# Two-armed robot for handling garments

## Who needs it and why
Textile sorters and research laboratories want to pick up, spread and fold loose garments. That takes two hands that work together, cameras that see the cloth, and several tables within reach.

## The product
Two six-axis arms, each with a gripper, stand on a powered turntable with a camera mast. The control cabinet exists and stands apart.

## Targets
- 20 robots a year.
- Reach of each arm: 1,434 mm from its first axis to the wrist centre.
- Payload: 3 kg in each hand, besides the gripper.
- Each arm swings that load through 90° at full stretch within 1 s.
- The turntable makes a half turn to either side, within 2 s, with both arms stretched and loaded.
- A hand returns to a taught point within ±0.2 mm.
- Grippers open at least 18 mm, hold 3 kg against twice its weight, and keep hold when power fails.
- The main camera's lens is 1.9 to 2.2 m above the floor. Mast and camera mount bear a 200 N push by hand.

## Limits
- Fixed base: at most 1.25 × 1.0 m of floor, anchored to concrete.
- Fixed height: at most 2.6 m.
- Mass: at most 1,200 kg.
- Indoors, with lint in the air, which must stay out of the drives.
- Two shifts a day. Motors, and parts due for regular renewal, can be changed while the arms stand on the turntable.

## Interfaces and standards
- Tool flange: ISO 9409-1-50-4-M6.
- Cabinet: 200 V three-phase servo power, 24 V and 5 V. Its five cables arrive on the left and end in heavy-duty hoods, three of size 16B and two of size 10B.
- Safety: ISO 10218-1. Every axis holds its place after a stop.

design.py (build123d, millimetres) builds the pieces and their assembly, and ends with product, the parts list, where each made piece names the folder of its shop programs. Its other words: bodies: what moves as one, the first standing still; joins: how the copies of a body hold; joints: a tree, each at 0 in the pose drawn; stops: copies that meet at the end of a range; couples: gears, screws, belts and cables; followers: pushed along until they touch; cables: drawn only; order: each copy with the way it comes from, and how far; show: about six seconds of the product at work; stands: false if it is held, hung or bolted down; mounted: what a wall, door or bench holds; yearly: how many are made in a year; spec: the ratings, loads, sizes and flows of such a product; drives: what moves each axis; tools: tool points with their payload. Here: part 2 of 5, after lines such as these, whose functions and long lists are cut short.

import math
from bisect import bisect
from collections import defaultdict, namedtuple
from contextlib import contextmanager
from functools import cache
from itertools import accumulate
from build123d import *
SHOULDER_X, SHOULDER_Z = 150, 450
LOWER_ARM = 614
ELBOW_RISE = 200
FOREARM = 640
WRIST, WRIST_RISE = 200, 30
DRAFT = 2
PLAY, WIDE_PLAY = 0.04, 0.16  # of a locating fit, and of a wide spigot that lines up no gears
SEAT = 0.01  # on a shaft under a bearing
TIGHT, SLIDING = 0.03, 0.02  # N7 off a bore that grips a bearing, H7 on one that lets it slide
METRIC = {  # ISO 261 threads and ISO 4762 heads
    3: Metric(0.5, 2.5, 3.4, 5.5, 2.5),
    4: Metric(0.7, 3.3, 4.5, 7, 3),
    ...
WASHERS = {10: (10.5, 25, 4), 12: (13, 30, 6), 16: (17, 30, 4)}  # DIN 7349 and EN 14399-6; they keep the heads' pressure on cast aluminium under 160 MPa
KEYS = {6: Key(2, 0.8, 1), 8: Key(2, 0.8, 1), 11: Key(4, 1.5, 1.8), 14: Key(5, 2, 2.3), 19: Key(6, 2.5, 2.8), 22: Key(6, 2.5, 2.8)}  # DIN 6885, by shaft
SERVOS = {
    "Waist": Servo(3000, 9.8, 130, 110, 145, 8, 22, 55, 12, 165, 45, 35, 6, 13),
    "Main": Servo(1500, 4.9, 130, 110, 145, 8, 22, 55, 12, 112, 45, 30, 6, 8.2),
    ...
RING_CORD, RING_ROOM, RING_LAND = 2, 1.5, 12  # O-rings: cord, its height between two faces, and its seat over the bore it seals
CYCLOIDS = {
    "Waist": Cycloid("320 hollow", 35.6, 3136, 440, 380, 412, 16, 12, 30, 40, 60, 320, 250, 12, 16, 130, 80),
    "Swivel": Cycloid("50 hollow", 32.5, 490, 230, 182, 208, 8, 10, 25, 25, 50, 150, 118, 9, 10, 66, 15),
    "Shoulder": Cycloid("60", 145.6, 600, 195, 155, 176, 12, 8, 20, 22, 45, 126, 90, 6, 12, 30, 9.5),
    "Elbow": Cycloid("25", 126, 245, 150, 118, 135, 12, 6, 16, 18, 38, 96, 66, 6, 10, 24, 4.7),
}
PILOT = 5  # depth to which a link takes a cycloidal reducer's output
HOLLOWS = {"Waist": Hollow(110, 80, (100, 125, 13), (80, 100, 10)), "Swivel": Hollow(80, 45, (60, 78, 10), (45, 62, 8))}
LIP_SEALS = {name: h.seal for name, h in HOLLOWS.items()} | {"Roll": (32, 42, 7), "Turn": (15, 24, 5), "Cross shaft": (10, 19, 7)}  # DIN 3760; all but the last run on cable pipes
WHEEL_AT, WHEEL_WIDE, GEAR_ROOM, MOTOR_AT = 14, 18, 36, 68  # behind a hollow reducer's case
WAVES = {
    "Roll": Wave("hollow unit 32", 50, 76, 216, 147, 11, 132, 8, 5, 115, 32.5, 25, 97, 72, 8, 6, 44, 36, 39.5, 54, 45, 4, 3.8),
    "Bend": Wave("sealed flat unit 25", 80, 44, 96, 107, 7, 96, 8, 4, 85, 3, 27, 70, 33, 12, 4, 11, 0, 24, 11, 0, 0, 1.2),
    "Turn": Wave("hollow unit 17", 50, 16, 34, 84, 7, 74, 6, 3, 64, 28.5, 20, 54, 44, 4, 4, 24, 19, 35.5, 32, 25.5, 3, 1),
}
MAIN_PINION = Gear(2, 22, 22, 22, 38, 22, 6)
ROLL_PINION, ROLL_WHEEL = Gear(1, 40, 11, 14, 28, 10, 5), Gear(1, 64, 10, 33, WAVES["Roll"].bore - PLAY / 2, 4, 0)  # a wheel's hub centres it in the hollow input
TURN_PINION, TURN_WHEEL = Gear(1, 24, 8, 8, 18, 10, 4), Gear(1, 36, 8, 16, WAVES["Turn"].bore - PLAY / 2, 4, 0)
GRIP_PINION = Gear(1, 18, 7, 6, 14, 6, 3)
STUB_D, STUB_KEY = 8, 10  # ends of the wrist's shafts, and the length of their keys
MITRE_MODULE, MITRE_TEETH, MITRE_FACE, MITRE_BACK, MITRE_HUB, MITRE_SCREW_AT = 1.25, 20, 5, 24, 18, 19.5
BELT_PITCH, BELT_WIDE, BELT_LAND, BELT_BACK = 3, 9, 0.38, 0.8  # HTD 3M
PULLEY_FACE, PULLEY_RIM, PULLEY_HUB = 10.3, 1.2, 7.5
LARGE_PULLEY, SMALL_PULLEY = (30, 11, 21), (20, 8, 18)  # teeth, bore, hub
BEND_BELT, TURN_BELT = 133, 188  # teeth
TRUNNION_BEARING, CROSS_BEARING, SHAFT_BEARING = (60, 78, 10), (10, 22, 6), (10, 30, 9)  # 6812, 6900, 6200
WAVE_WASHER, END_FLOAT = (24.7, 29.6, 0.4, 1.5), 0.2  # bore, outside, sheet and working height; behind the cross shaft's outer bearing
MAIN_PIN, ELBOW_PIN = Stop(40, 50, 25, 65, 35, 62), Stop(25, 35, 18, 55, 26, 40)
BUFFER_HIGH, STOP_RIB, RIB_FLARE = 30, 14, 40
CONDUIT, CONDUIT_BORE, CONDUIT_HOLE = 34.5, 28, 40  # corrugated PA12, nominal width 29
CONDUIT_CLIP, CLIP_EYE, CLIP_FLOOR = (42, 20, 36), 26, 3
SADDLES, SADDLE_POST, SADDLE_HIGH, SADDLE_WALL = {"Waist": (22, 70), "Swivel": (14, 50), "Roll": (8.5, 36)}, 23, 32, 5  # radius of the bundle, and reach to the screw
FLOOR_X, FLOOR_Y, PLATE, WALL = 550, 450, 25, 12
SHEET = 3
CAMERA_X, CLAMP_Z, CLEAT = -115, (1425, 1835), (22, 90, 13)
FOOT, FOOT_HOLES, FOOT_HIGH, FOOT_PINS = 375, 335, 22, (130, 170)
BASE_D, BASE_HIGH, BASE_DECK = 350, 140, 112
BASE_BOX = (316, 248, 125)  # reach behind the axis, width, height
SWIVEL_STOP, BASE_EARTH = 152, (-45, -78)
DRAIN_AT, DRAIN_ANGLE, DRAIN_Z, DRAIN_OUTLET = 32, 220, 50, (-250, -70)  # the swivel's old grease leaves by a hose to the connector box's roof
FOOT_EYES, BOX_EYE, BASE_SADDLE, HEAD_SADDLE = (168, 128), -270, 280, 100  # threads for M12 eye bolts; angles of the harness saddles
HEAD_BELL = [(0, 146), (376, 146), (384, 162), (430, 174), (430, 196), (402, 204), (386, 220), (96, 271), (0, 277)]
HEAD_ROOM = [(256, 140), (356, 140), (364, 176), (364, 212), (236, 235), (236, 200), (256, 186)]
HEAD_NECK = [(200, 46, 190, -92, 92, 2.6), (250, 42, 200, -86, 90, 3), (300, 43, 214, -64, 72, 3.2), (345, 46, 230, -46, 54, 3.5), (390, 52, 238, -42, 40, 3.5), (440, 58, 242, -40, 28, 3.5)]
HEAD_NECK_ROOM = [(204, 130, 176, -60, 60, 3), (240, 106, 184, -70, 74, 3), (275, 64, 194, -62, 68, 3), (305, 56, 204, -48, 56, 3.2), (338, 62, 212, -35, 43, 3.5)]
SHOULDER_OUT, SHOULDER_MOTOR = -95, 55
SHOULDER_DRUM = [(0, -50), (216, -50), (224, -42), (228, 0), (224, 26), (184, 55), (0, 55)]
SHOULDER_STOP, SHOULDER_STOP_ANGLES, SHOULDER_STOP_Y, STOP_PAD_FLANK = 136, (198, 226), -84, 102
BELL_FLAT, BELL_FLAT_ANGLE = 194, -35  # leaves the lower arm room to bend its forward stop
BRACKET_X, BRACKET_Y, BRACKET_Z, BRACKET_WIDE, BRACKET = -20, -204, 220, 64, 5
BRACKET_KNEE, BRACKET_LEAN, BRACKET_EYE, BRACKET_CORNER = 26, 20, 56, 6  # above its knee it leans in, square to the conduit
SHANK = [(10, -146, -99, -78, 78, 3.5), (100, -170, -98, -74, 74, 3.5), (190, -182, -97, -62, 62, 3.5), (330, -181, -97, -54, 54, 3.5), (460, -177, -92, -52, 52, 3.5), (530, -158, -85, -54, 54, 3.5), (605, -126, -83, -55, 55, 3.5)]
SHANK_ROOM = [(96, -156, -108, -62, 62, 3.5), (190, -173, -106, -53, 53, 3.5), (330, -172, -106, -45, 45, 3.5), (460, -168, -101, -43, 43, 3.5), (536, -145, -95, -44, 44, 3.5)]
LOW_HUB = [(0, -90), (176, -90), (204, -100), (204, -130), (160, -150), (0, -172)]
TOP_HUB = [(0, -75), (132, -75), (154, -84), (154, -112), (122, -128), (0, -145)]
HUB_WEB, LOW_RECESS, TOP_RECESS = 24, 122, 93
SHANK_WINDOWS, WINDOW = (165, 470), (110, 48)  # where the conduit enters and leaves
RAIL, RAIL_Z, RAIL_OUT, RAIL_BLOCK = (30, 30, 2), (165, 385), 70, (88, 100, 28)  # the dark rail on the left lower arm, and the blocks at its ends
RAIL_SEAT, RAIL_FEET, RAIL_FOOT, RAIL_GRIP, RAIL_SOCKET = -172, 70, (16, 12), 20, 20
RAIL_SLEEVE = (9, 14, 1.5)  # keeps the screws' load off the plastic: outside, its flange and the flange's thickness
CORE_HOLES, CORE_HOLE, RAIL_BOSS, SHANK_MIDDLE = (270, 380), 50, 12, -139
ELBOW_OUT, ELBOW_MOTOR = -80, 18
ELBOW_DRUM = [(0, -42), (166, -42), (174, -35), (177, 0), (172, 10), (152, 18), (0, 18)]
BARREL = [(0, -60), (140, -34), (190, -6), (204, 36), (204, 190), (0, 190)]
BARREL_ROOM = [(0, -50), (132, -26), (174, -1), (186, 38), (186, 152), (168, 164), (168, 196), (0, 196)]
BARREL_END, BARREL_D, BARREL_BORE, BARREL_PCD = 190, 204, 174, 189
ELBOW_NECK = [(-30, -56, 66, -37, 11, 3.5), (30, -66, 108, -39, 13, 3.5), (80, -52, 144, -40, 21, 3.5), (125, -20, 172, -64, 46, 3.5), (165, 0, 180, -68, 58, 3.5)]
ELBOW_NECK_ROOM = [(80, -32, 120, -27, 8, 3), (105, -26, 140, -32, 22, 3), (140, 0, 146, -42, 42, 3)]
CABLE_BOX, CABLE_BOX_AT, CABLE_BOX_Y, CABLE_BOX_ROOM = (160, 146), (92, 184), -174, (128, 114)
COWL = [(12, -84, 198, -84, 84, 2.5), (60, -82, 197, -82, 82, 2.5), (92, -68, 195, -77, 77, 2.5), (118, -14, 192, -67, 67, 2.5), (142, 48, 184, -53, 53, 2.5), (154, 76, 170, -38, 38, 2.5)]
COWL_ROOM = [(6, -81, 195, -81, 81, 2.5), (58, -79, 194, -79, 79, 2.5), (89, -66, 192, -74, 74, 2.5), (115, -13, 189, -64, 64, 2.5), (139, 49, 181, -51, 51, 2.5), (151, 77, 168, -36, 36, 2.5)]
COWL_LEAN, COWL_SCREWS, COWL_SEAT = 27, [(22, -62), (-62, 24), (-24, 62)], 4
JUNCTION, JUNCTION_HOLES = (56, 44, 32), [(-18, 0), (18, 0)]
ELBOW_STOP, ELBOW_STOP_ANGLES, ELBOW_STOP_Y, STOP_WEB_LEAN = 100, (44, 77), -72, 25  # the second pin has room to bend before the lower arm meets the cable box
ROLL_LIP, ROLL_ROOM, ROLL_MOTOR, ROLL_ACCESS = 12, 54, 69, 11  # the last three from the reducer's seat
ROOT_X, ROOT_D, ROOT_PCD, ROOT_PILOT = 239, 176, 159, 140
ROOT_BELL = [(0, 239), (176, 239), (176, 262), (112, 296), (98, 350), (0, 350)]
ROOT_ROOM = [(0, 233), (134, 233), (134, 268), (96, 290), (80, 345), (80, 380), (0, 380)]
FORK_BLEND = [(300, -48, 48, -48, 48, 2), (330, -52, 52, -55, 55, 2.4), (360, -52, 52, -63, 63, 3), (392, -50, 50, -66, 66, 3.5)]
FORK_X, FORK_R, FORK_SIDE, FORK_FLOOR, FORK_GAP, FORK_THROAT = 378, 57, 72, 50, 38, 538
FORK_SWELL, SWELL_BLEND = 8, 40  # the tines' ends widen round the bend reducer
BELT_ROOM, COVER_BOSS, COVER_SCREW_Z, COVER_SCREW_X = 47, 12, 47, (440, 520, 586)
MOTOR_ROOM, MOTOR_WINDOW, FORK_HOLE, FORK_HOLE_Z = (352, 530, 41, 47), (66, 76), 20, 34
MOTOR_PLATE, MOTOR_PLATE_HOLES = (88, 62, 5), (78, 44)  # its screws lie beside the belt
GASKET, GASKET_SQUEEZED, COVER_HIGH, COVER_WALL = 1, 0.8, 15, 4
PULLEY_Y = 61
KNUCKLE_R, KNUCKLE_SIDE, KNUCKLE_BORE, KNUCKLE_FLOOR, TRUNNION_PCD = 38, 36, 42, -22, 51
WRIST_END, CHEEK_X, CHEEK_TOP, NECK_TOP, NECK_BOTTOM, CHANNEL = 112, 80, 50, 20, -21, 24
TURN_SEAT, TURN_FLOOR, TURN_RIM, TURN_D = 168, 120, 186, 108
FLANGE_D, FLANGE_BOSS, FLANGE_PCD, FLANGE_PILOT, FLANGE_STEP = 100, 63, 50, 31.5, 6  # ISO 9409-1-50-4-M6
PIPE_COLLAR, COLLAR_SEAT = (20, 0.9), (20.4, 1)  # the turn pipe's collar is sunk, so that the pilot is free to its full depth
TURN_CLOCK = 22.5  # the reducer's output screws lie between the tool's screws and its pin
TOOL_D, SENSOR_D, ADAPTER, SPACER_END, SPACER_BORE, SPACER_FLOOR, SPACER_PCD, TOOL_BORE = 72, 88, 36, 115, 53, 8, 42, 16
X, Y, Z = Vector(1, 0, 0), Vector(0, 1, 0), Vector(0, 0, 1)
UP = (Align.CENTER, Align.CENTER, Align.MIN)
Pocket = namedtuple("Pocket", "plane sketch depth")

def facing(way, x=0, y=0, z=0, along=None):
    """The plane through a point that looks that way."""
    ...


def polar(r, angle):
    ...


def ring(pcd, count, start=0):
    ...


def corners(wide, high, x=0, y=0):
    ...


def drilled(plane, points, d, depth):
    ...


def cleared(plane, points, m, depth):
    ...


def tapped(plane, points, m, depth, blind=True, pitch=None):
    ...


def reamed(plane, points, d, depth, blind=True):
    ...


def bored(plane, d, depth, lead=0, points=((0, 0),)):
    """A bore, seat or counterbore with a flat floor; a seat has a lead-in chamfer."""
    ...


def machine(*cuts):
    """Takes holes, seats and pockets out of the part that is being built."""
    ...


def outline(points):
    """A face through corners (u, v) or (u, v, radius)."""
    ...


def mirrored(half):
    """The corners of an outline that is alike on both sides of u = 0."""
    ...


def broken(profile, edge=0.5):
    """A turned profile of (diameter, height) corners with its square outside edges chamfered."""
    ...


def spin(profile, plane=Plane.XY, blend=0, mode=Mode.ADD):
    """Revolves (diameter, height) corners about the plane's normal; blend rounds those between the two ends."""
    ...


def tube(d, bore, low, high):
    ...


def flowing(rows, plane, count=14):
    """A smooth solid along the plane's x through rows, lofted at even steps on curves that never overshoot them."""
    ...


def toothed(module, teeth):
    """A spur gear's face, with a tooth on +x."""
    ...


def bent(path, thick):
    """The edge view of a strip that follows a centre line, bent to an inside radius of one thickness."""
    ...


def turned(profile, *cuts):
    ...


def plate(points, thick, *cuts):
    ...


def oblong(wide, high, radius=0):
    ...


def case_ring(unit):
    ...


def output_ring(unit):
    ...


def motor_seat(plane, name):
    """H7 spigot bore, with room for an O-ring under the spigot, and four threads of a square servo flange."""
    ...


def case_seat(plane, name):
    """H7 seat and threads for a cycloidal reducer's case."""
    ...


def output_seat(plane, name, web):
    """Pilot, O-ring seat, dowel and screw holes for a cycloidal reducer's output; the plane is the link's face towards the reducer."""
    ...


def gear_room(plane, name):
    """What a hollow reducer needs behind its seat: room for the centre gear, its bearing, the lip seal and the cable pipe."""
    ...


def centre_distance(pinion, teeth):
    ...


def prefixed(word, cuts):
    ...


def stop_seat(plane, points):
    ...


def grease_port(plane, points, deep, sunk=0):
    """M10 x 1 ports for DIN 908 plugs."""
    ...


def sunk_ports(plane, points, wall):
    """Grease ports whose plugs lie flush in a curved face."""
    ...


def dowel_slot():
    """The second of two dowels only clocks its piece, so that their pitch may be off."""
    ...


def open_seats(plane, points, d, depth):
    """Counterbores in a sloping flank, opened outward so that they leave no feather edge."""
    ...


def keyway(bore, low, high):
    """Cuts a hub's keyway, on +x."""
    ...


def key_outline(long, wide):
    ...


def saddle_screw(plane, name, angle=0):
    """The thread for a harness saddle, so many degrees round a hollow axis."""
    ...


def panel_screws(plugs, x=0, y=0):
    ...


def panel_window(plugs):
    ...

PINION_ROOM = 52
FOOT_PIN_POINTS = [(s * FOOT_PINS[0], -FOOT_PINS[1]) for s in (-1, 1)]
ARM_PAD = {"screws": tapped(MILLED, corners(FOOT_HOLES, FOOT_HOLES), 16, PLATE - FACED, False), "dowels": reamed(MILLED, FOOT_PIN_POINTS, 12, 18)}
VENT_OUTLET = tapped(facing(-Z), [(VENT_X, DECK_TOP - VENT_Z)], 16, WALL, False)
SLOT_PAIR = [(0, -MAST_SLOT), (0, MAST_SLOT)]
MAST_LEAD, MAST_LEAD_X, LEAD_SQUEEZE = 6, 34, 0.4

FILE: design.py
def cleat_grooves():
    with BuildSketch() as grooves, Locations([(0, s * MAST_LEAD_X) for s in (-1, 1)]):
        Rectangle(CLEAT[0] + 16, MAST_LEAD + 1)
    return grooves.sketch


CLEAT_CUTS = {"grooves": Pocket(facing(-Z), cleat_grooves, MAST_LEAD - LEAD_SQUEEZE), "holes": cleared(facing(-Z), SLOT_PAIR, 8, CLEAT[2])}


def make_mast_cleat():
    return plate(oblong(*CLEAT[:2], 3), CLEAT[2], *CLEAT_CUTS.values())


# ---------------------------------------------------------------- Arm base
SWIVEL, SHOULDER, ELBOW = (CYCLOIDS[name] for name in ("Swivel", "Shoulder", "Elbow"))
SWIVEL_OUT = BASE_HIGH - PILOT
BASE_REAR = facing(-X, -BASE_BOX[0], 0, BASE_BOX[2] / 2, -Y)
FOOT_EYE_POINTS, BOX_TOP = [(FOOT_EYES[0], s * FOOT_EYES[1]) for s in (-1, 1)], facing(Z, BOX_EYE, 0, BASE_BOX[2])
DRAIN, OUTLET_SEAT = facing(-Z, *polar(DRAIN_AT, DRAIN_ANGLE), BASE_DECK + 2), facing(Z, *DRAIN_OUTLET, BASE_BOX[2] - 2)
ARM_BASE = {
    "spot faces": bored(facing(-Z, z=BASE_DECK - 1), WASHERS[SWIVEL.out_screw][1] + 2, 3, points=output_ring(SWIVEL)),
    "saddle face": bored(facing(-Z, *polar(SADDLES["Swivel"][1], BASE_SADDLE), BASE_DECK - 1), 18, 3),
    "saddle screw": saddle_screw(facing(-Z, z=BASE_DECK + 2), "Swivel", BASE_SADDLE),
    "foot holes": cleared(facing(-Z), ARM_PAD["screws"].points, 16, FOOT_HIGH + 2),
    "foot dowel": reamed(facing(-Z), [FOOT_PINS], 12, FOOT_HIGH + 2, False),
    "dowel slot": Pocket(facing(-Z, *FOOT_PIN_POINTS[0]), dowel_slot, FOOT_HIGH + 3),
    "earth face": bored(facing(-Z, *BASE_EARTH, BASE_DECK - 1), 26, 3),
    "earth": tapped(facing(-Z, *BASE_EARTH, BASE_DECK + 2), [(0, 0)], 6, 13),
    **output_seat(facing(Z, z=BASE_HIGH), "Swivel", SWIVEL_OUT - BASE_DECK),
    "pipe seat": bored(facing(Z, z=SWIVEL_OUT - RING_ROOM), HOLLOWS["Swivel"].pipe - 2, SWIVEL_OUT - BASE_DECK, 0.5),
    "drain face": bored(DRAIN.offset(3), 18, 3),
    "drain": tapped(DRAIN, [(0, 0)], 10, 10, pitch=1),
    "drain way": drilled(DRAIN, [(0, 0)], 6, SWIVEL_OUT - DRAIN.origin.Z),  # opens under the reducer, between cable pipe and O-ring
    "outlet face": bored(OUTLET_SEAT.offset(3), 32, 3),
    "outlet": tapped(OUTLET_SEAT, [(0, 0)], VENT_OUTLET.d, WALL + 1, False),
    "buffer": stop_seat(facing(Z, z=BASE_HIGH), [(-SWIVEL_STOP, 0)]),
    "foot faces": bored(facing(Z, z=FOOT_HIGH + 3), WASHERS[16][1] + 2, 3, points=ARM_PAD["screws"].points + FOOT_EYE_POINTS),
    "front eye bolts": tapped(facing(Z, z=FOOT_HIGH), FOOT_EYE_POINTS, 12, FOOT_HIGH, False),
    "rear eye face": bored(BOX_TOP.offset(1), 32, 3),
    "rear eye bolt": tapped(BOX_TOP.offset(-2), [(0, 0)], 12, 22),
    "window": Pocket(BASE_REAR, lambda: panel_window(2), 22),
    "panel screws": tapped(BASE_REAR, panel_screws(2), 5, 12),
}


def arm_base_skin():
    reach, wide, high = BASE_BOX
    lean = high * math.tan(math.radians(DRAFT))
    with BuildPart() as skin:
        with BuildSketch():
            RectangleRounded(FOOT, FOOT, 20)
        extrude(amount=FOOT_HIGH + 2, taper=DRAFT)
        fillet(skin.edges().group_by(Axis.Z)[-1], 1)
        spin([(0, 0), (BASE_D + 8, 0), (BASE_D, BASE_HIGH - 12), (BASE_D - 10, BASE_HIGH), (0, BASE_HIGH)], blend=16)
        extrude(facing(X, -reach) * outline(mirrored([(wide / 2, 0), (wide / 2 - lean, high, 10)])), amount=reach - 60)
        spin([(0, -30), (MAIN_PIN.boss + 4, -30), (MAIN_PIN.boss, 0), (0, 0)], facing(Z, -SWIVEL_STOP, 0, BASE_HIGH))
    return skin.part


def arm_base_room():
    reach, wide, high = BASE_BOX
    with BuildPart() as room:
        spin([(0, -6), (BASE_D - 50, -6), (BASE_D - 52, 16), (BASE_D - 16, 34), (BASE_D - 22, BASE_DECK - 20), (BASE_D - 70, BASE_DECK), (0, BASE_DECK)], blend=10)
        extrude(facing(X, 18 - reach, 0, high / 2 - 1) * outline(oblong(wide - 30, high - 26, 14)), amount=reach - 100)
        for x, d, deep in ((-SWIVEL_STOP, MAIN_PIN.boss - 4, 30), (BOX_EYE, 26, 24)):  # bosses under the stop pin and the rear eye bolt
            spin([(0, -deep), (d, -deep), (d + 8, 2), (0, 2)], facing(Z, x, 0, BASE_DECK), mode=Mode.SUBTRACT)
    return room.part


def make_arm_base():
    with BuildPart() as base:
        add(arm_base_skin())
        add(arm_base_room(), mode=Mode.SUBTRACT)
        machine(*ARM_BASE.values())
    return base.part


def stop_pin_profile(pin):
    """Soft steel, so that the shank bends before its seat gives. The main pin folds at 0.6 to 1 kN m, which presses the seat with 130 MPa at most:
    by 25 degrees under the shoulder's 330 J, by 40 under the swivel's 530 J."""
    root = pin.root + SEAT
    return broken([(0, -pin.deep), (root, -pin.deep), (root, 0), (pin.shank + 3, 0), (pin.shank, 3), (pin.shank, pin.proud), (0, pin.proud)], 1)


def pin_puller(pin):
    """The thread by which a bent pin is drawn."""
    return tapped(facing(Z, z=pin.proud), [(0, 0)], 8, 14)


def make_main_stop_pin():
    return turned(stop_pin_profile(MAIN_PIN), pin_puller(MAIN_PIN))


def make_elbow_stop_pin():
    return turned(stop_pin_profile(ELBOW_PIN), pin_puller(ELBOW_PIN))


# ---------------------------------------------------------------- Swivel head
UPRIGHT = facing(Y, along=Z)  # lofts that run along z and part at y = 0
SWIVEL_CASE = facing(-Z, z=SWIVEL_OUT + SWIVEL.out)
SWIVEL_TOP = SWIVEL_CASE.origin.Z + SWIVEL.depth + MOTOR_AT
SWIVEL_MOTOR = facing(Z, -centre_distance(MAIN_PINION, HOLLOWS["Swivel"].teeth), 0, SWIVEL_TOP, -X)
SHOULDER_CASE = facing(-Y, SHOULDER_X, SHOULDER_OUT + SHOULDER.out, SHOULDER_Z)
SHOULDER_FLANGE = facing(Y, SHOULDER_X, SHOULDER_MOTOR, SHOULDER_Z, Z)
HEAD_UNDER = facing(-Z, z=HEAD_BELL[0][1])
HEAD_STOPS = facing(-Y, SHOULDER_X, SHOULDER_STOP_Y, SHOULDER_Z)
HEAD_PAD = facing(-Y, BRACKET_X, BRACKET_Y, BRACKET_Z)
RIB_Z = BASE_HIGH + MAIN_PIN.proud - BUFFER_HIGH + 3


def stop_pad_flank():
    """The pad of the shoulder's stop pins stands on the rim of the case face, and is milled flat toward the reducer."""
    way = 90 - sum(SHOULDER_STOP_ANGLES) / 2
    with BuildSketch() as flank, Locations(polar(STOP_PAD_FLANK - 14, way)):
        RectangleRounded(28, 120, 12, rotation=way)
    return flank.sketch


SWIVEL_HEAD = {
    "recess": bored(HEAD_UNDER, SWIVEL.od + 6, SWIVEL_CASE.origin.Z - HEAD_UNDER.origin.Z),
    **prefixed("swivel", {**case_seat(SWIVEL_CASE, "Swivel"), **gear_room(SWIVEL_CASE, "Swivel"), **motor_seat(SWIVEL_MOTOR, "Main")}),
    "pinion room": bored(SWIVEL_MOTOR, PINION_ROOM, MOTOR_AT - WHEEL_AT + 4),
    **prefixed("shoulder", {**case_seat(SHOULDER_CASE, "Shoulder"), **motor_seat(SHOULDER_FLANGE, "Main")}),
    "shaft hole": bored(SHOULDER_FLANGE, PINION_ROOM, 26),
    "shoulder grease": grease_port(SHOULDER_FLANGE, [(-74, 0), (74, 0)], 32),
    "swivel grease": grease_port(SWIVEL_MOTOR, [(-66, -73), (-66, 73)], MOTOR_AT - GEAR_ROOM + 8),
    "buffers": stop_seat(HEAD_STOPS, [polar(SHOULDER_STOP, 90 - a) for a in SHOULDER_STOP_ANGLES]),
    "pad flank": Pocket(HEAD_STOPS, stop_pad_flank, SHOULDER_CASE.origin.Y - SHOULDER_STOP_Y),
    "bracket screws": tapped(HEAD_PAD, [(-18, 0), (18, 0)], 6, 13),
    "saddle face": bored(facing(Z, *polar(SADDLES["Swivel"][1], HEAD_SADDLE), SWIVEL_TOP - 4), 18, 7),
    "saddle screw": saddle_screw(facing(Z, z=SWIVEL_TOP - 11), "Swivel", HEAD_SADDLE),
}


@cache
def swivel_head_skin():
    first, second = [Vector(*p) for p in SWIVEL_HEAD["buffers"].points]
    with BuildPart() as skin:
        spin(HEAD_BELL, blend=7)
        split(bisect_by=Plane((*polar(BELL_FLAT, BELL_FLAT_ANGLE), 0), z_dir=(*polar(-1, BELL_FLAT_ANGLE), 0)))
        add(flowing(HEAD_NECK, UPRIGHT))
        spin(SHOULDER_DRUM, facing(Y, SHOULDER_X, 0, SHOULDER_Z, Z))
        motor_pad = outline([(-80, 0), (-77, -88, 14), (64, -68, 22), (72, 0), (64, 68, 22), (-77, 88, 14)])
        extrude(SWIVEL_MOTOR * motor_pad, amount=-66)
        with BuildSketch(HEAD_STOPS):
            SlotCenterPoint((first + second) / 2, first, MAIN_PIN.boss)
        extrude(amount=SHOULDER_STOP_Y, taper=-DRAFT)
        with BuildSketch(HEAD_PAD):
            RectangleRounded(BRACKET_WIDE, 26, 8)
        extrude(amount=-150, taper=-DRAFT)
    return skin.part


@cache
def swivel_head_room():
    seat, roof = SWIVEL_CASE.origin.Z, SWIVEL_TOP - MOTOR_AT + GEAR_ROOM - 2
    mouth, wall = SHOULDER_CASE.origin.Y - 6, SHOULDER_MOTOR - 24
    with BuildPart() as room:
        spin(HEAD_ROOM, blend=8)
        add(flowing(HEAD_NECK_ROOM, UPRIGHT, 8))
        with BuildSketch(facing(Z, SWIVEL_STOP, 0, RIB_Z)):  # the rib that meets the swivel's stop pin, high up where the pin can bend
            Rectangle(100, 2.5 * STOP_RIB)
            with Locations([(0, s * (RIB_FLARE + STOP_RIB / 2)) for s in (-1, 1)]):
                Circle(RIB_FLARE, mode=Mode.SUBTRACT)
        extrude(amount=52, mode=Mode.SUBTRACT)
        for at in SWIVEL_HEAD["buffers"].points:  # bosses round the roots of the shoulder's stop pins
            spin(tube(MAIN_PIN.boss - 2, 0, -MAIN_PIN.deep - 8, 0), HEAD_STOPS.shift_origin(HEAD_STOPS.from_local_coords(at)), mode=Mode.SUBTRACT)
        floor = -SWIVEL_HEAD["pinion room"].depth  # a boss walls the pinion's room off from the open bell
        spin([(0, floor - 24), (PINION_ROOM - 10, floor - 24), (PINION_ROOM + 20, floor - 7), (PINION_ROOM + 20, 0), (0, 0)], SWIVEL_MOTOR, 6, Mode.SUBTRACT)
        spin([(0, HEAD_ROOM[0][1]), (SWIVEL.od, HEAD_ROOM[0][1]), (SWIVEL.od - 2, seat - 3), (SWIVEL.body - 6, seat - 3), (SWIVEL.body - 9, roof), (0, roof)], blend=3)
        spin([(0, mouth), (SHOULDER.body - 8, mouth), (SHOULDER.body - 8, -16), (SHOULDER.body + 32, -8), (SHOULDER.body + 32, wall - 16), (SHOULDER.body + 4, wall), (0, wall)], facing(Y, SHOULDER_X, 0, SHOULDER_Z, Z), 5)
    return room.part


def make_swivel_head():
    with BuildPart() as head:
        add(swivel_head_skin())
        add(swivel_head_room(), mode=Mode.SUBTRACT)
        machine(*SWIVEL_HEAD.values())
    return head.part


# The conduit bracket has x up its foot, and z away from the head.
BRACKET_SLOPE = Vector(math.cos(math.radians(BRACKET_LEAN)), 0, -math.sin(math.radians(BRACKET_LEAN)))
BRACKET_FACE = Plane(Vector(BRACKET_KNEE, 0, BRACKET / 2) + BRACKET_SLOPE * BRACKET_EYE, BRACKET_SLOPE, BRACKET_SLOPE.cross(Y)).offset(BRACKET / 2)
BRACKET_TIP = BRACKET_FACE.from_local_coords((CONDUIT_HOLE / 2 + 5, 0, -BRACKET / 2))
BRACKET_PATH, BRACKET_GAP = [(-12, BRACKET / 2), (BRACKET_KNEE, BRACKET / 2), (BRACKET_TIP.X, BRACKET_TIP.Z)], CONDUIT + 0.5
BRACKET_HOLES = [cleared(facing(Z, z=BRACKET, along=Y), SWIVEL_HEAD["bracket screws"].points, 6, BRACKET), drilled(BRACKET_FACE, [(0, 0)], CONDUIT_HOLE, BRACKET)]
BRACKET_AT = HEAD_PAD.location * Rot(0, 0, 90)
CONDUIT_EYE = BRACKET_AT * BRACKET_FACE.offset(-BRACKET).location


def make_conduit_bracket():
    """Its eye is open at the top: the conduit is laid in with the harness in it, and the split grommet locks it there."""
    with BuildPart() as bracket:
        extrude(Plane.XZ * bent(BRACKET_PATH, BRACKET), amount=BRACKET_WIDE / 2, both=True)
        across = bracket.edges().filter_by(lambda e: abs(e.length - BRACKET) < 0.01).group_by(Axis.X)
        fillet(across[0] + across[-1], BRACKET_CORNER)
        with Locations(BRACKET_FACE):
            Box(CONDUIT_HOLE, BRACKET_GAP, 3 * BRACKET, align=(Align.MIN, Align.CENTER, Align.CENTER), mode=Mode.SUBTRACT)
        machine(*BRACKET_HOLES)
    return bracket.part


# ---------------------------------------------------------------- Lower arm
LOW_FACE, TOP_FACE = facing(Y, y=LOW_HUB[0][1]), facing(Y, 0, TOP_HUB[0][1], LOWER_ARM)
SHANK_BACK = min(row[1] for row in SHANK) - 1
SHANK_PLANE = facing(-X, along=Z)
CLIP_Y = SHANK_MIDDLE - CLIP_EYE
RAIL_SCREWS = mirrored([(RAIL_FEET / 2, z) for z in RAIL_Z])


def shank_windows():
    with BuildSketch() as windows, Locations([(0, z) for z in SHANK_WINDOWS]):
        SlotOverall(*WINDOW, rotation=90)
    return windows.sketch


LOWER_ARM_CUTS = {
    **prefixed("shoulder", output_seat(LOW_FACE, "Shoulder", HUB_WEB)),
    **prefixed("elbow", output_seat(TOP_FACE, "Elbow", HUB_WEB)),
    "shoulder recess": bored(facing(-Y, y=SHANK_BACK), LOW_RECESS, SHOULDER_OUT - HUB_WEB - SHANK_BACK),
    "elbow recess": bored(facing(-Y, 0, SHANK_BACK, LOWER_ARM), TOP_RECESS, ELBOW_OUT - HUB_WEB - SHANK_BACK),
    "shoulder grease": grease_port(facing(-Y, y=SHOULDER_OUT - HUB_WEB), [(0, 0)], HUB_WEB - RING_ROOM),  # outlets: grease from the motor's side has passed the whole reducer
    "elbow grease": grease_port(facing(-Y, 0, ELBOW_OUT - HUB_WEB, LOWER_ARM), [(0, 0)], HUB_WEB - RING_ROOM),
    "rail faces": bored(facing(-Y, y=SHANK_BACK), RAIL_FOOT[0] + 2, RAIL_SEAT - SHANK_BACK, points=RAIL_SCREWS),
    "rail screws": tapped(facing(-Y, y=RAIL_SEAT), RAIL_SCREWS, 6, RAIL_BOSS, False),
    "clip screws": tapped(facing(Y, y=CLIP_Y), [(0, -z) for z in CORE_HOLES], 5, CLIP_Y - SHANK_BACK, False),
}
RAIL_ENDS = [z + s * (RAIL_SOCKET - RAIL_BLOCK[2] / 2 - 0.5) for z, s in zip(RAIL_Z, (-1, 1))]


@cache
def lower_arm_skin():
    with BuildPart() as skin:
        add(flowing(SHANK, SHANK_PLANE, 20))
        spin(LOW_HUB, facing(Y, along=-Z), 10)
        spin(TOP_HUB, facing(Y, z=LOWER_ARM, along=Z), 10)
    return skin.part


@cache
def lower_arm_room():
    with BuildPart() as room:
        add(flowing(SHANK_ROOM, SHANK_PLANE))
        for x, z in RAIL_SCREWS:  # bosses for the rail's screws
            spin([(0, 0), (20, 0), (14, RAIL_BOSS), (0, RAIL_BOSS)], facing(Y, x, RAIL_SEAT, z), mode=Mode.SUBTRACT)
        for z in CORE_HOLES:  # and for the conduit's clips, which go in through these holes
            spin([(0, 0), (24, 0), (32, 16), (0, 16)], facing(-Y, 0, CLIP_Y, z), mode=Mode.SUBTRACT)
        extrude(facing(-Y, y=SHANK_MIDDLE) * shank_windows(), amount=75)
        with BuildSketch(facing(-Y, y=SHANK_MIDDLE)), Locations([(0, z) for z in CORE_HOLES]):
            Circle(CORE_HOLE / 2)
        extrude(amount=-75)
    return room.part


def make_lower_arm():
    with BuildPart() as arm:
        add(lower_arm_skin())
        add(lower_arm_room(), mode=Mode.SUBTRACT)
        machine(*LOWER_ARM_CUTS.values())
    return arm.part


def make_side_rail():
    wide, high, wall = RAIL
    with BuildPart() as rail:
        with BuildSketch(Plane.XY.offset(RAIL_ENDS[0])):
            RectangleRounded(wide, high, 2 * wall)
            RectangleRounded(wide - 2 * wall, high - 2 * wall, wall, mode=Mode.SUBTRACT)
        extrude(amount=RAIL_ENDS[1] - RAIL_ENDS[0])
    return rail.part


def make_rail_block():
    """Takes one end of the rail in a socket, and stands on two feet astride the conduit."""
    (wide, high, thick), (foot, sole) = RAIL_BLOCK, RAIL_FOOT
    top, feet = facing(Z, z=high), mirrored([(RAIL_FEET / 2, 0)])
    side = mirrored([(WINDOW[1] / 2, 36, 16), (WINDOW[1] / 2, sole), (wide / 2, sole), (wide / 2, RAIL_GRIP + 10, 10), (RAIL[0] / 2 + 7, high, 6)])
    with BuildPart() as block:
        extrude(Plane.XZ * outline(side), amount=thick / 2, both=True)
        with Locations(feet):
            Cylinder(foot / 2, sole, align=UP)
        machine(Pocket(facing(Y, 0, thick / 2, RAIL_OUT), lambda: outline(oblong(RAIL[0] + 0.2, RAIL[1] + 0.2, 2 * RAIL[2])), RAIL_SOCKET))
        machine(open_seats(top, feet, RAIL_SLEEVE[1] + 1, high - RAIL_GRIP + RAIL_SLEEVE[2]), drilled(top, feet, RAIL_SLEEVE[0] + 0.2, high))
    return block.part


def make_rail_sleeve():
    (d, flange, thick), bore = RAIL_SLEEVE, METRIC[6].clear
    return turned([(bore, 0), (d, 0), (d, RAIL_GRIP - thick), (flange, RAIL_GRIP - thick), (flange, RAIL_GRIP), (bore, RAIL_GRIP)])


# ---------------------------------------------------------------- Elbow housing and roll drive
ROLL, BEND, TURN = (WAVES[name] for name in ("Roll", "Bend", "Turn"))
ELBOW_CASE = facing(-Y, y=ELBOW_OUT + ELBOW.out)
ELBOW_FLANGE = facing(Y, y=ELBOW_MOTOR, along=-Z)
BARREL_FACE = facing(X, BARREL_END, 0, ELBOW_RISE)
BOX_FACE = facing(-Y, CABLE_BOX_AT[0], CABLE_BOX_Y, CABLE_BOX_AT[1])
BOX_RIM = tuple(size - 12 for size in CABLE_BOX)
ELBOW_STOP_FACE = facing(-Y, y=ELBOW_STOP_Y)
GLAND = (38, 42, 14)
JUNCTION_X, CONDUIT_X, CONDUIT_Y = 62, 66, CABLE_BOX_Y + GLAND[1] / 2
GLAND_Z = CABLE_BOX_AT[1] - BOX_RIM[1] / 2 - 1.5
CONDUIT_END = GLAND_Z + GLAND[2] + 6
LEAD_HOLE = facing(Y, 62, BARREL_D / 2, ELBOW_RISE - 46)
ELBOW_HOUSING = {
    **case_seat(ELBOW_CASE, "Elbow"),
    "case room": bored(ELBOW_STOP_FACE, ELBOW.od + 12, ELBOW_CASE.origin.Y - ELBOW_STOP_Y),
    **motor_seat(ELBOW_FLANGE, "Elbow"),
    "shaft hole": bored(ELBOW_FLANGE, 40, 26),
    "grease": grease_port(ELBOW_FLANGE, [(59, 0), (0, 59)], 30),
    "cowl screws": tapped(ELBOW_FLANGE, COWL_SCREWS, 4, 10),
    "buffers": reamed(ELBOW_STOP_FACE, [polar(ELBOW_STOP, a) for a in ELBOW_STOP_ANGLES], ELBOW_PIN.root - TIGHT, ELBOW_PIN.deep),
    "barrel seat": bored(BARREL_FACE, BARREL_BORE, 34, 1),
    "barrel screws": tapped(BARREL_FACE, ring(BARREL_PCD, 6), 6, 15),
    "lid screws": tapped(BOX_FACE, corners(BOX_RIM[0] - 22, BOX_RIM[1] - 22), 5, 11),
    "conduit notch": Pocket(facing(-Y, CONDUIT_X, CABLE_BOX_Y, CABLE_BOX_AT[1] - BOX_RIM[1] / 2 + 8), lambda: outline(oblong(GLAND[0], 60, 11)), GLAND[1]),
    "lead hole": bored(LEAD_HOLE, 24, 36),
}


@cache
def elbow_housing_skin():
    first, second = [Vector(*p) for p in ELBOW_HOUSING["buffers"].points]
    with BuildPart() as skin:
        spin(BARREL, facing(X, z=ELBOW_RISE, along=Z), 30)
        add(flowing(ELBOW_NECK, UPRIGHT))
        spin(ELBOW_DRUM, facing(Y, along=-Z))
        with BuildSketch(BOX_FACE):
            RectangleRounded(*BOX_RIM, 12)
        extrude(amount=CABLE_BOX_Y + 20, taper=-DRAFT)
        with BuildSketch(ELBOW_STOP_FACE):
            SlotCenterPoint((first + second) / 2, first, ELBOW_PIN.boss)
            with Locations(second):  # a web to the cable box
                Rectangle(ELBOW_PIN.boss - 5, ELBOW_PIN.boss - 5, -STOP_WEB_LEAN, align=(Align.CENTER, Align.MIN))
        extrude(amount=ELBOW_STOP_Y + 10, taper=-2 * DRAFT)
    return skin.part


@cache
def elbow_housing_room():
    mouth, wall = ELBOW_CASE.origin.Y - 6, ELBOW_MOTOR - 20
    with BuildPart() as room:
        spin(BARREL_ROOM, facing(X, z=ELBOW_RISE, along=Z), 12)
        add(flowing(ELBOW_NECK_ROOM, UPRIGHT, 6))
        with BuildSketch(BOX_FACE.offset(6)):
            RectangleRounded(*CABLE_BOX_ROOM, 26)
        extrude(amount=CABLE_BOX_Y + 30)
        spin([(0, mouth), (ELBOW.body - 7, mouth), (ELBOW.body - 7, -19), (ELBOW.body + 18, -15), (ELBOW.body + 18, wall), (0, wall)], facing(Y, along=-Z), 3)
    return room.part


def make_elbow_housing():
    with BuildPart() as housing:
        add(elbow_housing_skin())
        add(elbow_housing_room(), mode=Mode.SUBTRACT)
        machine(*ELBOW_HOUSING.values())
    return housing.part


JUNCTION_AT = Pos(JUNCTION_X - CABLE_BOX_AT[0], 0)


def make_cable_box_lid():
    top = facing(Z, z=SHEET)
    return plate(oblong(*BOX_RIM, 12), SHEET, cleared(top, ELBOW_HOUSING["lid screws"].points, 5, SHEET), cleared(Plane(top.location * JUNCTION_AT), JUNCTION_HOLES, 4, SHEET))

def make_elbow_cowl():
    """Covers the elbow motor's flange and its leads."""
    along = Plane(facing(Y).location * Rot(0, 0, COWL_LEAN) * facing(X, along=Z).location)
    skin, motor = flowing(COWL, along), SERVOS["Elbow"]
    with BuildPart() as posts:
        with Locations(ELBOW_FLANGE), Locations(COWL_SCREWS):
            Cylinder(7, COWL[-1][0], align=UP)
        add(Pos(0, -1.5, 0) * skin, mode=Mode.INTERSECT)
    with BuildPart() as cowl:
        add(skin)
        add(flowing(COWL_ROOM, along), mode=Mode.SUBTRACT)
        add(Pos(0, 1, 0) * elbow_housing_skin(), mode=Mode.SUBTRACT)
        add(posts.part)
        with BuildSketch(ELBOW_FLANGE.offset(70)):
            Circle(motor.side / 2 + 6)
            with Locations((-19, -50)):
                RectangleRounded(78, 46, 6)
        extrude(amount=80, mode=Mode.SUBTRACT)
        machine(drilled(ELBOW_FLANGE.offset(COWL_SEAT + 150), COWL_SCREWS, 9, 150), cleared(ELBOW_FLANGE.offset(COWL_SEAT), COWL_SCREWS, 4, COWL_SEAT))
    return cowl.part


# The roll drive is a cartridge; its pieces have z along the forearm, from the reducer's seat.
ROLL_SEAT = BARREL_END + ROLL_LIP
ROOT_AT = ROOT_X - ROLL_SEAT
ROLL_FLANGE_FACE = facing(-Z, centre_distance(ROLL_PINION, ROLL_WHEEL.teeth), 0, -ROLL_MOTOR)
ROOT_RING = ring(ROOT_PCD, 6)
ROLL_PIPE, ROLL_SEAL, ROLL_SEAL_WIDE = LIP_SEALS["Roll"]
ROLL_CASE = broken([(33, ROLL_SEAL_WIDE - ROLL_MOTOR), (ROLL_SEAL, ROLL_SEAL_WIDE - ROLL_MOTOR), (ROLL_SEAL, -ROLL_MOTOR), (BARREL_BORE - 1, -ROLL_MOTOR), (BARREL_BORE - 1, -ROLL_LIP - 12), (BARREL_BORE - WIDE_PLAY, -ROLL_LIP - 10), (BARREL_BORE - WIDE_PLAY, -ROLL_LIP), (BARREL_D, -ROLL_LIP), (BARREL_D, 0), (ROLL.body, 0), (ROLL.body, -ROLL.depth - 1), (ROLL.body - 5, -ROLL.depth - 1), (ROLL.body - 5, -ROLL_ROOM), (33, -ROLL_ROOM)])
ROLL_CASE_CUTS = {
    "case screws": tapped(facing(Z), case_ring(ROLL), ROLL.screw, 12),
    "holes": cleared(facing(Z), ELBOW_HOUSING["barrel screws"].points, 6, ROLL_LIP),
    "access": drilled(facing(Z), ring(ROOT_PCD, 6, 30), ROLL_ACCESS, ROLL_MOTOR),
    "motor seat": bored(ROLL_FLANGE_FACE, SERVOS["Roll"].spigot, SERVOS["Roll"].reach + 3, 0.5),
    "motor screws": tapped(ROLL_FLANGE_FACE, ring(SERVOS["Roll"].pcd, 4, 45), SERVOS["Roll"].screw, 10.5),
    "grease": grease_port(facing(-Z, z=-ROLL_MOTOR), [polar(44, a) for a in (115, 245)], ROLL_MOTOR - ROLL_ROOM),  # reached under the cable box lid
    "saddle screw": saddle_screw(facing(-Z, z=-ROLL_MOTOR), "Roll", 180),
}
ROLL_FLANGE = broken([(33, ROLL.out + 2), (ROLL.shaft + 4, ROLL.out + 2), (ROLL.shaft + 4, ROLL.out), (ROLL.hub, ROLL.out), (ROLL.hub, ROLL.out - 3), (ROOT_D - 5, ROLL.out - 3), (ROOT_D - 5, 2), (ROOT_D, 2), (ROOT_D, ROOT_AT), (ROOT_PILOT - WIDE_PLAY, ROOT_AT), (ROOT_PILOT - WIDE_PLAY, ROOT_AT + 3), (33, ROOT_AT + 3)])
ROLL_FLANGE_CUTS = {
    "output holes": cleared(facing(Z, z=ROOT_AT + 3), output_ring(ROLL), ROLL.out_screw, ROOT_AT + 3 - ROLL.out),
    "pipe screws": tapped(facing(Z, z=ROOT_AT + 3), ring(44, 2), 3, 8),
    "saddle screw": saddle_screw(facing(Z, z=ROOT_AT + 3), "Roll", 90),
    "root holes": cleared(facing(Z, z=ROOT_AT), ROOT_RING, 6, ROOT_AT + 3 - ROLL.out),
}
ROLL_LINER = broken([(29, -ROLL_MOTOR), (ROLL_PIPE - 1.2, -ROLL_MOTOR), (ROLL_PIPE, 2 - ROLL_MOTOR), (ROLL_PIPE, ROLL.out), (32.9, ROLL.out + 2), (32.9, ROOT_AT + 3), (54, ROOT_AT + 3), (54, ROOT_AT + 7), (29, ROOT_AT + 7)])
ROLL_LINER_HOLES = cleared(facing(Z, z=ROOT_AT + 7), ROLL_FLANGE_CUTS["pipe screws"].points, 3, 4)


def make_roll_case():
    return turned(ROLL_CASE, *ROLL_CASE_CUTS.values())


def make_roll_flange():
    return turned(ROLL_FLANGE, *ROLL_FLANGE_CUTS.values())


def make_roll_pipe():  # keeps the cables off the spinning input shaft
    return turned(ROLL_LINER, ROLL_LINER_HOLES)


# ---------------------------------------------------------------- Spur gears
def gear_blank(g, tip=None):
    """Teeth from z = 0, the hub above them."""
    tip = tip or g.module * (g.teeth + 2)
    top = g.wide + g.hub_long
    hub = [(g.hub, g.wide), (g.hub, top - 0.5), (g.hub - 1, top)] if g.hub else []
    return [(g.bore + 0.6, 0), (tip, 0), (tip, g.wide), *hub, (g.bore + 0.6, top), (g.bore, top - 0.3), (g.bore, 0.3)]


def hub_screw(g):
    return tapped(facing(X, g.hub / 2, 0, g.wide + g.hub_long / 2), [(0, 0)], g.screw, g.hub / 2 - g.bore / 4, False)


def wheel_holes(g, wave):
    return cleared(facing(Z, z=g.wide), ring(wave.end_pcd, 4), wave.end_screw, g.wide)


def gear(g, *cuts):
    with BuildPart() as wheel:
        extrude(toothed(g.module, g.teeth), amount=g.wide + g.hub_long, dir=Z)
        spin(gear_blank(g, g.module * (g.teeth + 3)), mode=Mode.INTERSECT)
        if g.screw:
            keyway(g.bore, 0, g.wide + g.hub_long)
        machine(*cuts)
    return wheel.part


def make_main_pinion():
    return gear(MAIN_PINION, hub_screw(MAIN_PINION))


def make_roll_pinion():
    return gear(ROLL_PINION, hub_screw(ROLL_PINION))


def make_roll_wheel():
    return gear(ROLL_WHEEL, wheel_holes(ROLL_WHEEL, ROLL))


def make_turn_pinion():
    return gear(TURN_PINION, hub_screw(TURN_PINION))


def make_turn_wheel():
    return gear(TURN_WHEEL, wheel_holes(TURN_WHEEL, TURN))


def make_grip_pinion():
    return gear(GRIP_PINION, hub_screw(GRIP_PINION))


# ---------------------------------------------------------------- Forearm
def pitch_radius(teeth):
    return teeth * BELT_PITCH / (2 * math.pi)


def belt_span(teeth, first, second):
    """The distance between two pulleys that a belt of so many teeth asks for."""
    free = BELT_PITCH * (teeth - (first + second) / 2)
    return (free + math.sqrt(free**2 - 8 * (pitch_radius(first) - pitch_radius(second)) ** 2)) / 4


BELTS = {"Bend": (BEND_BELT, LARGE_PULLEY[0], LARGE_PULLEY[0]), "Turn": (TURN_BELT, LARGE_PULLEY[0], SMALL_PULLEY[0])}
BEND_MOTOR_X, TURN_MOTOR_X = (FOREARM - belt_span(*belt) for belt in BELTS.values())
RIM_R = FORK_R - FORK_SIDE * math.tan(math.radians(DRAFT))
COVER_SCREWS = [(x, s * COVER_SCREW_Z) for x in COVER_SCREW_X for s in (-1, 1)] + [(FORK_X - COVER_SCREW_Z, 0)]
ROOT_FACE = facing(-X, ROOT_X)
BEND_CASE, TRUNNION_FACE = facing(-Y, FOREARM, -FORK_FLOOR), facing(Y, FOREARM, FORK_FLOOR)


def fork_outline(radius):
    with BuildSketch() as side:
        with Locations(((FORK_X + FOREARM) / 2, 0)):
            SlotCenterToCenter(FOREARM - FORK_X, 2 * radius)
        with Locations(Pos(FOREARM, 0) * Rot(0, 0, 180)):
            Circle(radius + FORK_SWELL)
        fillet(side.vertices().group_by(Axis.X)[-1], FORK_R + SWELL_BLEND - radius)
    return side.sketch


@cache
def belt_room():
    """The room for a belt, with the bosses of the cover screws standing into it."""
    with BuildSketch() as room:
        add(fork_outline(BELT_ROOM))
        with Locations(COVER_SCREWS):
            Circle(COVER_BOSS / 2, mode=Mode.SUBTRACT)
        fillet([v for v in room.vertices() if any(abs(math.dist((v.X, v.Y), p) - COVER_BOSS / 2) < 0.01 for p in COVER_SCREWS) and abs(v.Y) > 1], 7)
    return room.sketch


def motor_window():
    return Pos(0, 6) * outline(oblong(*MOTOR_WINDOW, 7))


def fork_side(way, motor_x, other_x):
    rim, floor = facing(way, y=way.Y * FORK_SIDE), facing(way, motor_x, way.Y * FORK_FLOOR)
    web = FORK_FLOOR - MOTOR_ROOM[2] + 6
    return {
        "room": Pocket(rim, belt_room, FORK_SIDE - FORK_FLOOR),
        "window": Pocket(floor, motor_window, web),
        "encoder hole": bored(facing(way, other_x, way.Y * FORK_FLOOR), 56, web),
        "plate screws": tapped(floor, corners(*MOTOR_PLATE_HOLES), 4, 9.5, False),
        "cover screws": tapped(rim, COVER_SCREWS, 4, 10),
    }


FOREARM_CUTS = {
    "pilot": bored(ROOT_FACE, ROOT_PILOT, 4, 0.5),
    "root screws": tapped(ROOT_FACE, ROOT_RING, 6, 13),
    **prefixed("bend", fork_side(-Y, BEND_MOTOR_X, TURN_MOTOR_X)),
    **prefixed("turn", fork_side(Y, TURN_MOTOR_X, BEND_MOTOR_X)),
    "case seat": bored(BEND_CASE, BEND.body, FORK_FLOOR - FORK_GAP + 1, 0.5),
    "case screws": tapped(BEND_CASE, case_ring(BEND), BEND.screw, FORK_FLOOR - FORK_GAP, False),
    "bearing seat": bored(TRUNNION_FACE, TRUNNION_BEARING[1] + SLIDING, FORK_FLOOR - FORK_GAP + 1, 0.5),  # the ring floats; the reducer's crossed rollers locate the wrist
}


@cache
def forearm_skin():
    with BuildPart() as skin:
        extrude(Plane.XZ * fork_outline(FORK_R), amount=FORK_SIDE, both=True, taper=DRAFT)
        spin(ROOT_BELL, facing(X, along=Z), 18)
        add(flowing(FORK_BLEND, facing(Y), 6))
    return skin.part


@cache
def forearm_room():
    start, end, wide, high = MOTOR_ROOM
    with BuildPart() as room:
        spin(ROOT_ROOM, facing(X, along=Z), 10)
        with Locations(((start + end) / 2, 0, 0)):
            box = Box(end - start, 2 * wide, 2 * high, mode=Mode.PRIVATE)
        add(box.fillet(5, box.edges()))
        extrude(outline([(FORK_THROAT, 0), (FORK_THROAT + 2, -FORK_GAP, 10), (FOREARM + 90, -FORK_GAP), (FOREARM + 90, FORK_GAP), (FORK_THROAT + 2, FORK_GAP, 10)]), amount=FORK_R + FORK_SWELL + 25, both=True)
        with Locations(facing(X, (end + FORK_THROAT) / 2, 0, FORK_HOLE_Z)):  # the tool cable's way out
            Cylinder(FORK_HOLE / 2, 30)
    return room.part


def make_forearm():
    with BuildPart() as arm:
        add(forearm_skin())
        add(forearm_room(), mode=Mode.SUBTRACT)
        machine(*FOREARM_CUTS.values())
    return arm.part


COVER_SEAT = 7
COVER_CUTS = {
    "counterbores": bored(facing(Z, z=COVER_HIGH), 8.5, COVER_HIGH - COVER_SEAT, points=COVER_SCREWS),
    "holes": cleared(facing(Z, z=COVER_SEAT), COVER_SCREWS, 4, COVER_SEAT),
}


def forearm_cover_skin():
    with BuildPart() as skin:
        extrude(fork_outline(RIM_R), amount=COVER_HIGH, taper=2 * DRAFT)
        fillet(skin.edges().group_by(Axis.Z)[-1], 9)
    return skin.part


def forearm_cover_room():
    with BuildPart() as room:
        extrude(belt_room(), amount=COVER_HIGH - COVER_WALL, taper=5 * DRAFT)
    return room.part


def make_forearm_cover():
    with BuildPart() as cover:
        add(forearm_cover_skin())
        add(forearm_cover_room(), mode=Mode.SUBTRACT)
        machine(*COVER_CUTS.values())
    return cover.part


def make_cover_gasket():
    with BuildPart() as gasket:
        extrude(fork_outline(RIM_R), amount=GASKET)
        extrude(belt_room(), amount=GASKET, mode=Mode.SUBTRACT)
        machine(cleared(facing(Z, z=GASKET), COVER_SCREWS, 4, GASKET))
    return gasket.part


MOTOR_PLATE_CUTS = {"motor screws": tapped(facing(-Z), ring(SERVOS["Wrist"].pcd, 4, 45), SERVOS["Wrist"].screw, MOTOR_PLATE[2], False)}


def make_motor_plate():  # its slots set the belt's tension
    with BuildPart() as slide:
        with BuildSketch():
            RectangleRounded(MOTOR_PLATE[0] + 6, MOTOR_PLATE[1], 10)
            Circle(SERVOS["Wrist"].spigot / 2 + 0.15, mode=Mode.SUBTRACT)
            with Locations(corners(*MOTOR_PLATE_HOLES)):
                SlotCenterToCenter(3, METRIC[4].clear, mode=Mode.SUBTRACT)
        extrude(amount=MOTOR_PLATE[2])
        machine(*MOTOR_PLATE_CUTS.values())
    return slide.part


# ---------------------------------------------------------------- Wrist
BEND_OUT = BEND.out - BEND.flange - FORK_FLOOR
KNUCKLE_LEFT, KNUCKLE_RIGHT, WRIST_FACE = facing(Y, y=KNUCKLE_SIDE), facing(-Y, y=-KNUCKLE_SIDE), facing(X, WRIST_END, 0, WRIST_RISE)
SHAFT_SEAT = MITRE_BACK + 3  # the long shaft's inner bearing; a wave washer under it holds both bearings against the turn housing
SPRING_SEAT = SHAFT_SEAT - WAVE_WASHER[3]
HOUSING_SCREWS, HOUSING_DOWELS = corners(42, 24), [(-24, -WRIST_RISE), (24, -WRIST_RISE)]
WRIST_BODY = {
    "gear room": bored(KNUCKLE_LEFT, KNUCKLE_BORE, KNUCKLE_SIDE - KNUCKLE_FLOOR, 0.5),
    "trunnion screws": tapped(KNUCKLE_LEFT, ring(TRUNNION_PCD, 4, 45), 4, 10),
    "case room": bored(KNUCKLE_RIGHT, BEND.body + 3, KNUCKLE_SIDE + BEND_OUT - 3),
    "pilot": bored(facing(-Y, y=BEND_OUT - 3), BEND.hub, 3, 0.5),
    "output holes": cleared(facing(-Y, y=BEND_OUT), output_ring(BEND), BEND.out_screw, KNUCKLE_FLOOR - BEND_OUT),
    "shaft seat": bored(facing(X, WRIST_END), SHAFT_BEARING[1] + SLIDING, WRIST_END - SPRING_SEAT, 0.5),
    "gear way": bored(facing(X, SPRING_SEAT), SHAFT_BEARING[1] - 2.5, 10.5),
    **sunk_ports(facing(Z, z=KNUCKLE_R), [(0, -16), (0, 16)], KNUCKLE_R - KNUCKLE_BORE / 2),
    "housing screws": tapped(WRIST_FACE, HOUSING_SCREWS, 4, 10),
    "housing dowels": reamed(WRIST_FACE, HOUSING_DOWELS, 6, 7),
    "camera screws": tapped(facing(Z, CHEEK_X + 8, 0, CHEEK_TOP), [(0, -24), (0, 24)], 5, 11),
}


def wrist_side():
    with BuildSketch() as side:
        Circle(KNUCKLE_R)
        add(outline([(0, NECK_BOTTOM), (WRIST_END, NECK_BOTTOM), (WRIST_END, CHEEK_TOP), (CHEEK_X - 2, CHEEK_TOP, 6), (CHEEK_X - 24, NECK_TOP, 12), (0, NECK_TOP)]))
        fillet([v for v in side.vertices() if abs(math.hypot(v.X, v.Y) - KNUCKLE_R) < 0.01 and v.X > 0], 12)
    return side.sketch


def wrist_channel():
    return outline(oblong(WRIST_END, CHANNEL))


WRIST_BODY["channel"] = Pocket(facing(Z, WRIST_END - 14, 0, CHEEK_TOP), wrist_channel, CHEEK_TOP - NECK_TOP)


def make_wrist_body():
    with BuildPart() as body:
        extrude(Plane.XZ * wrist_side(), amount=KNUCKLE_SIDE, both=True)
        machine(*WRIST_BODY.values())
    return body.part


# Along the bend axis, from the wrist's middle
TRUNNION_IN, TRUNNION_END = MITRE_BACK + 2, FORK_FLOOR + 3
CROSS_SEAT, CROSS_FLOOR = CROSS_BEARING[1] + SLIDING, TRUNNION_END - CROSS_BEARING[2] - END_FLOAT
_, CROSS_SEAL, CROSS_SEAL_WIDE = LIP_SEALS["Cross shaft"]
SEAL_BACK = CROSS_FLOOR - 1  # the lip seal between the bearings keeps the mitre gears' grease from the belt
SEAL_SEAT = [(CROSS_SEAL + 1, CROSS_FLOOR), (CROSS_SEAL, SEAL_BACK), (CROSS_SEAL, SEAL_BACK - CROSS_SEAL_WIDE), (CROSS_SEAL - 2, SEAL_BACK - CROSS_SEAL_WIDE)]
TRUNNION = broken([(CROSS_SEAT, TRUNNION_IN), (KNUCKLE_BORE - PLAY, TRUNNION_IN), (KNUCKLE_BORE - PLAY, KNUCKLE_SIDE), (TRUNNION_BEARING[0] + SEAT, KNUCKLE_SIDE), (TRUNNION_BEARING[0] + SEAT, FORK_FLOOR), (TRUNNION_BEARING[0] + 5, FORK_FLOOR), (TRUNNION_BEARING[0] + 5, TRUNNION_END), (CROSS_SEAT, TRUNNION_END), (CROSS_SEAT, CROSS_FLOOR), *SEAL_SEAT, (CROSS_SEAL - 2, TRUNNION_IN + CROSS_BEARING[2] + 2), (CROSS_SEAL + 1, TRUNNION_IN + CROSS_BEARING[2]), (CROSS_SEAT, TRUNNION_IN + CROSS_BEARING[2])])
TRUNNION_CUTS = {"holes": cleared(facing(Z, z=TRUNNION_END), WRIST_BODY["trunnion screws"].points, 4, TRUNNION_END - KNUCKLE_SIDE)}
PULLEY_LONG = PULLEY_FACE + 2 * PULLEY_RIM + PULLEY_HUB
STUB, JOURNAL, MITRE_NOSE = STUB_D - PLAY / 2, 10 + SEAT, 11
CROSS_SHAFT = broken([(0, MITRE_NOSE), (STUB, MITRE_NOSE), (STUB, MITRE_BACK), (13, MITRE_BACK), (13, TRUNNION_IN), (JOURNAL, TRUNNION_IN), (JOURNAL, TRUNNION_END), (STUB, TRUNNION_END + 3), (STUB, PULLEY_Y + 20), (0, PULLEY_Y + 20)], 0.3)  # the taper leads the seal's lip on
TURN_GEARS = TURN_SEAT - TURN.end
LONG_SHAFT = broken([(0, MITRE_NOSE), (STUB, MITRE_NOSE), (STUB, MITRE_BACK), (JOURNAL, MITRE_BACK), (JOURNAL, SHAFT_SEAT + SHAFT_BEARING[2]), (15, SHAFT_SEAT + SHAFT_BEARING[2]), (15, WRIST_END - SHAFT_BEARING[2]), (JOURNAL, WRIST_END - SHAFT_BEARING[2]), (JOURNAL, TURN_GEARS - TURN_PINION.wide - TURN_PINION.hub_long), (STUB, TURN_GEARS - TURN_PINION.wide - TURN_PINION.hub_long), (STUB, TURN_GEARS), (0, TURN_GEARS)], 0.3)


def key_seat(at):
    key = KEYS[STUB_D]
    return Pocket(facing(X, STUB_D / 2, 0, at), lambda: key_outline(STUB_KEY, key.wide), key.wide - key.proud)


MITRE_KEY = key_seat(MITRE_BACK - 1 - STUB_KEY / 2)
CROSS_SHAFT_CUTS = {"gear's keyway": MITRE_KEY, "pulley's keyway": key_seat(PULLEY_Y + 19 - STUB_KEY / 2)}
LONG_SHAFT_CUTS = {"gear's keyway": MITRE_KEY, "pinion's keyway": key_seat(TURN_GEARS - TURN_PINION.wide - TURN_PINION.hub_long + 2 + STUB_KEY / 2)}


def make_trunnion():
    return turned(TRUNNION, *TRUNNION_CUTS.values())


def make_cross_shaft():
    return turned(CROSS_SHAFT, *CROSS_SHAFT_CUTS.values())


def make_long_shaft():
    return turned(LONG_SHAFT, *LONG_SHAFT_CUTS.values())


# Along the flange axis, from the bend axis
TURN_OUT = TURN_SEAT + TURN.out
TURN_PIPE, TURN_SEAL, TURN_SEAL_WIDE = LIP_SEALS["Turn"]
COLLAR_FLOOR = WRIST - FLANGE_STEP - COLLAR_SEAT[1]
TURN_PORTS = {name: sunk_ports(facing(s * X, s * (TURN_D / 2 - 6), 0, TURN_FLOOR + 8), [(0, 0)], 19) for name, s in (("inlet", 1), ("outlet", -1))}
TURN_HOUSING = broken([(TOOL_BORE, WRIST_END + TURN_SEAL_WIDE), (TURN_SEAL, WRIST_END + TURN_SEAL_WIDE), (TURN_SEAL, WRIST_END), (TURN_D - 14, WRIST_END), (TURN_D - 12, TURN_GEARS + 4), (TURN_D, TURN_SEAT - 16), (TURN_D, TURN_RIM), (TURN.od + 2, TURN_RIM), (TURN.od + 2, TURN_SEAT), (TURN.body, TURN_SEAT), (TURN.body, TURN_SEAT - TURN.depth - 1), (TURN.body - 5, TURN_SEAT - TURN.depth - 1), (TURN.body - 5, TURN_FLOOR), (TOOL_BORE, TURN_FLOOR)])
TURN_HOUSING_CUTS = {
    "case screws": tapped(facing(Z, z=TURN_SEAT), case_ring(TURN), TURN.screw, 7),
    "holes": cleared(facing(-Z, z=WRIST_END), HOUSING_SCREWS, 4, TURN_FLOOR - WRIST_END),
    "dowels": reamed(facing(-Z, z=WRIST_END), [(u, -v) for u, v in HOUSING_DOWELS], 6, 7),
    "pinion room": bored(facing(-Z, 0, -WRIST_RISE, WRIST_END), SHAFT_BEARING[1] - 2.5, TURN_GEARS + 2 - WRIST_END),
    **prefixed("inlet", TURN_PORTS["inlet"]),
    **prefixed("outlet", TURN_PORTS["outlet"]),
}
TOOL_FLANGE = broken([(TOOL_BORE, TURN_OUT + 2), (TURN.shaft + 3, TURN_OUT + 2), (TURN.shaft + 3, TURN_OUT), (TURN.hub, TURN_OUT), (TURN.hub, TURN_OUT - 3), (TURN.od, TURN_OUT - 3), (TURN.od, TURN_RIM + 1), (FLANGE_D, TURN_RIM + 1), (FLANGE_D, WRIST - FLANGE_STEP), (FLANGE_BOSS, WRIST - FLANGE_STEP), (FLANGE_BOSS, WRIST), (FLANGE_PILOT, WRIST), (FLANGE_PILOT, WRIST - FLANGE_STEP), (COLLAR_SEAT[0], WRIST - FLANGE_STEP), (COLLAR_SEAT[0], COLLAR_FLOOR), (TOOL_BORE, COLLAR_FLOOR)])
FLANGE_PIN_ANGLE = 45
FLANGE_PIN, FLANGE_SCREWS = [polar(FLANGE_PCD / 2, FLANGE_PIN_ANGLE)], ring(TURN.out_pcd, TURN.out_count, 180 / TURN.out_count + TURN_CLOCK)
TOOL_FLANGE_CUTS = {
    "counterbores": bored(facing(Z, z=WRIST), 7.5, 5, points=FLANGE_SCREWS),
    "output holes": cleared(facing(Z, z=WRIST - 5), FLANGE_SCREWS, TURN.out_screw, WRIST - 5 - TURN_OUT),
    "tool screws": tapped(facing(Z, z=WRIST), ring(FLANGE_PCD, 4), 6, WRIST - TURN_OUT + 3, False),
    "dowel": reamed(facing(Z, z=WRIST), FLANGE_PIN, 6, 7),
}
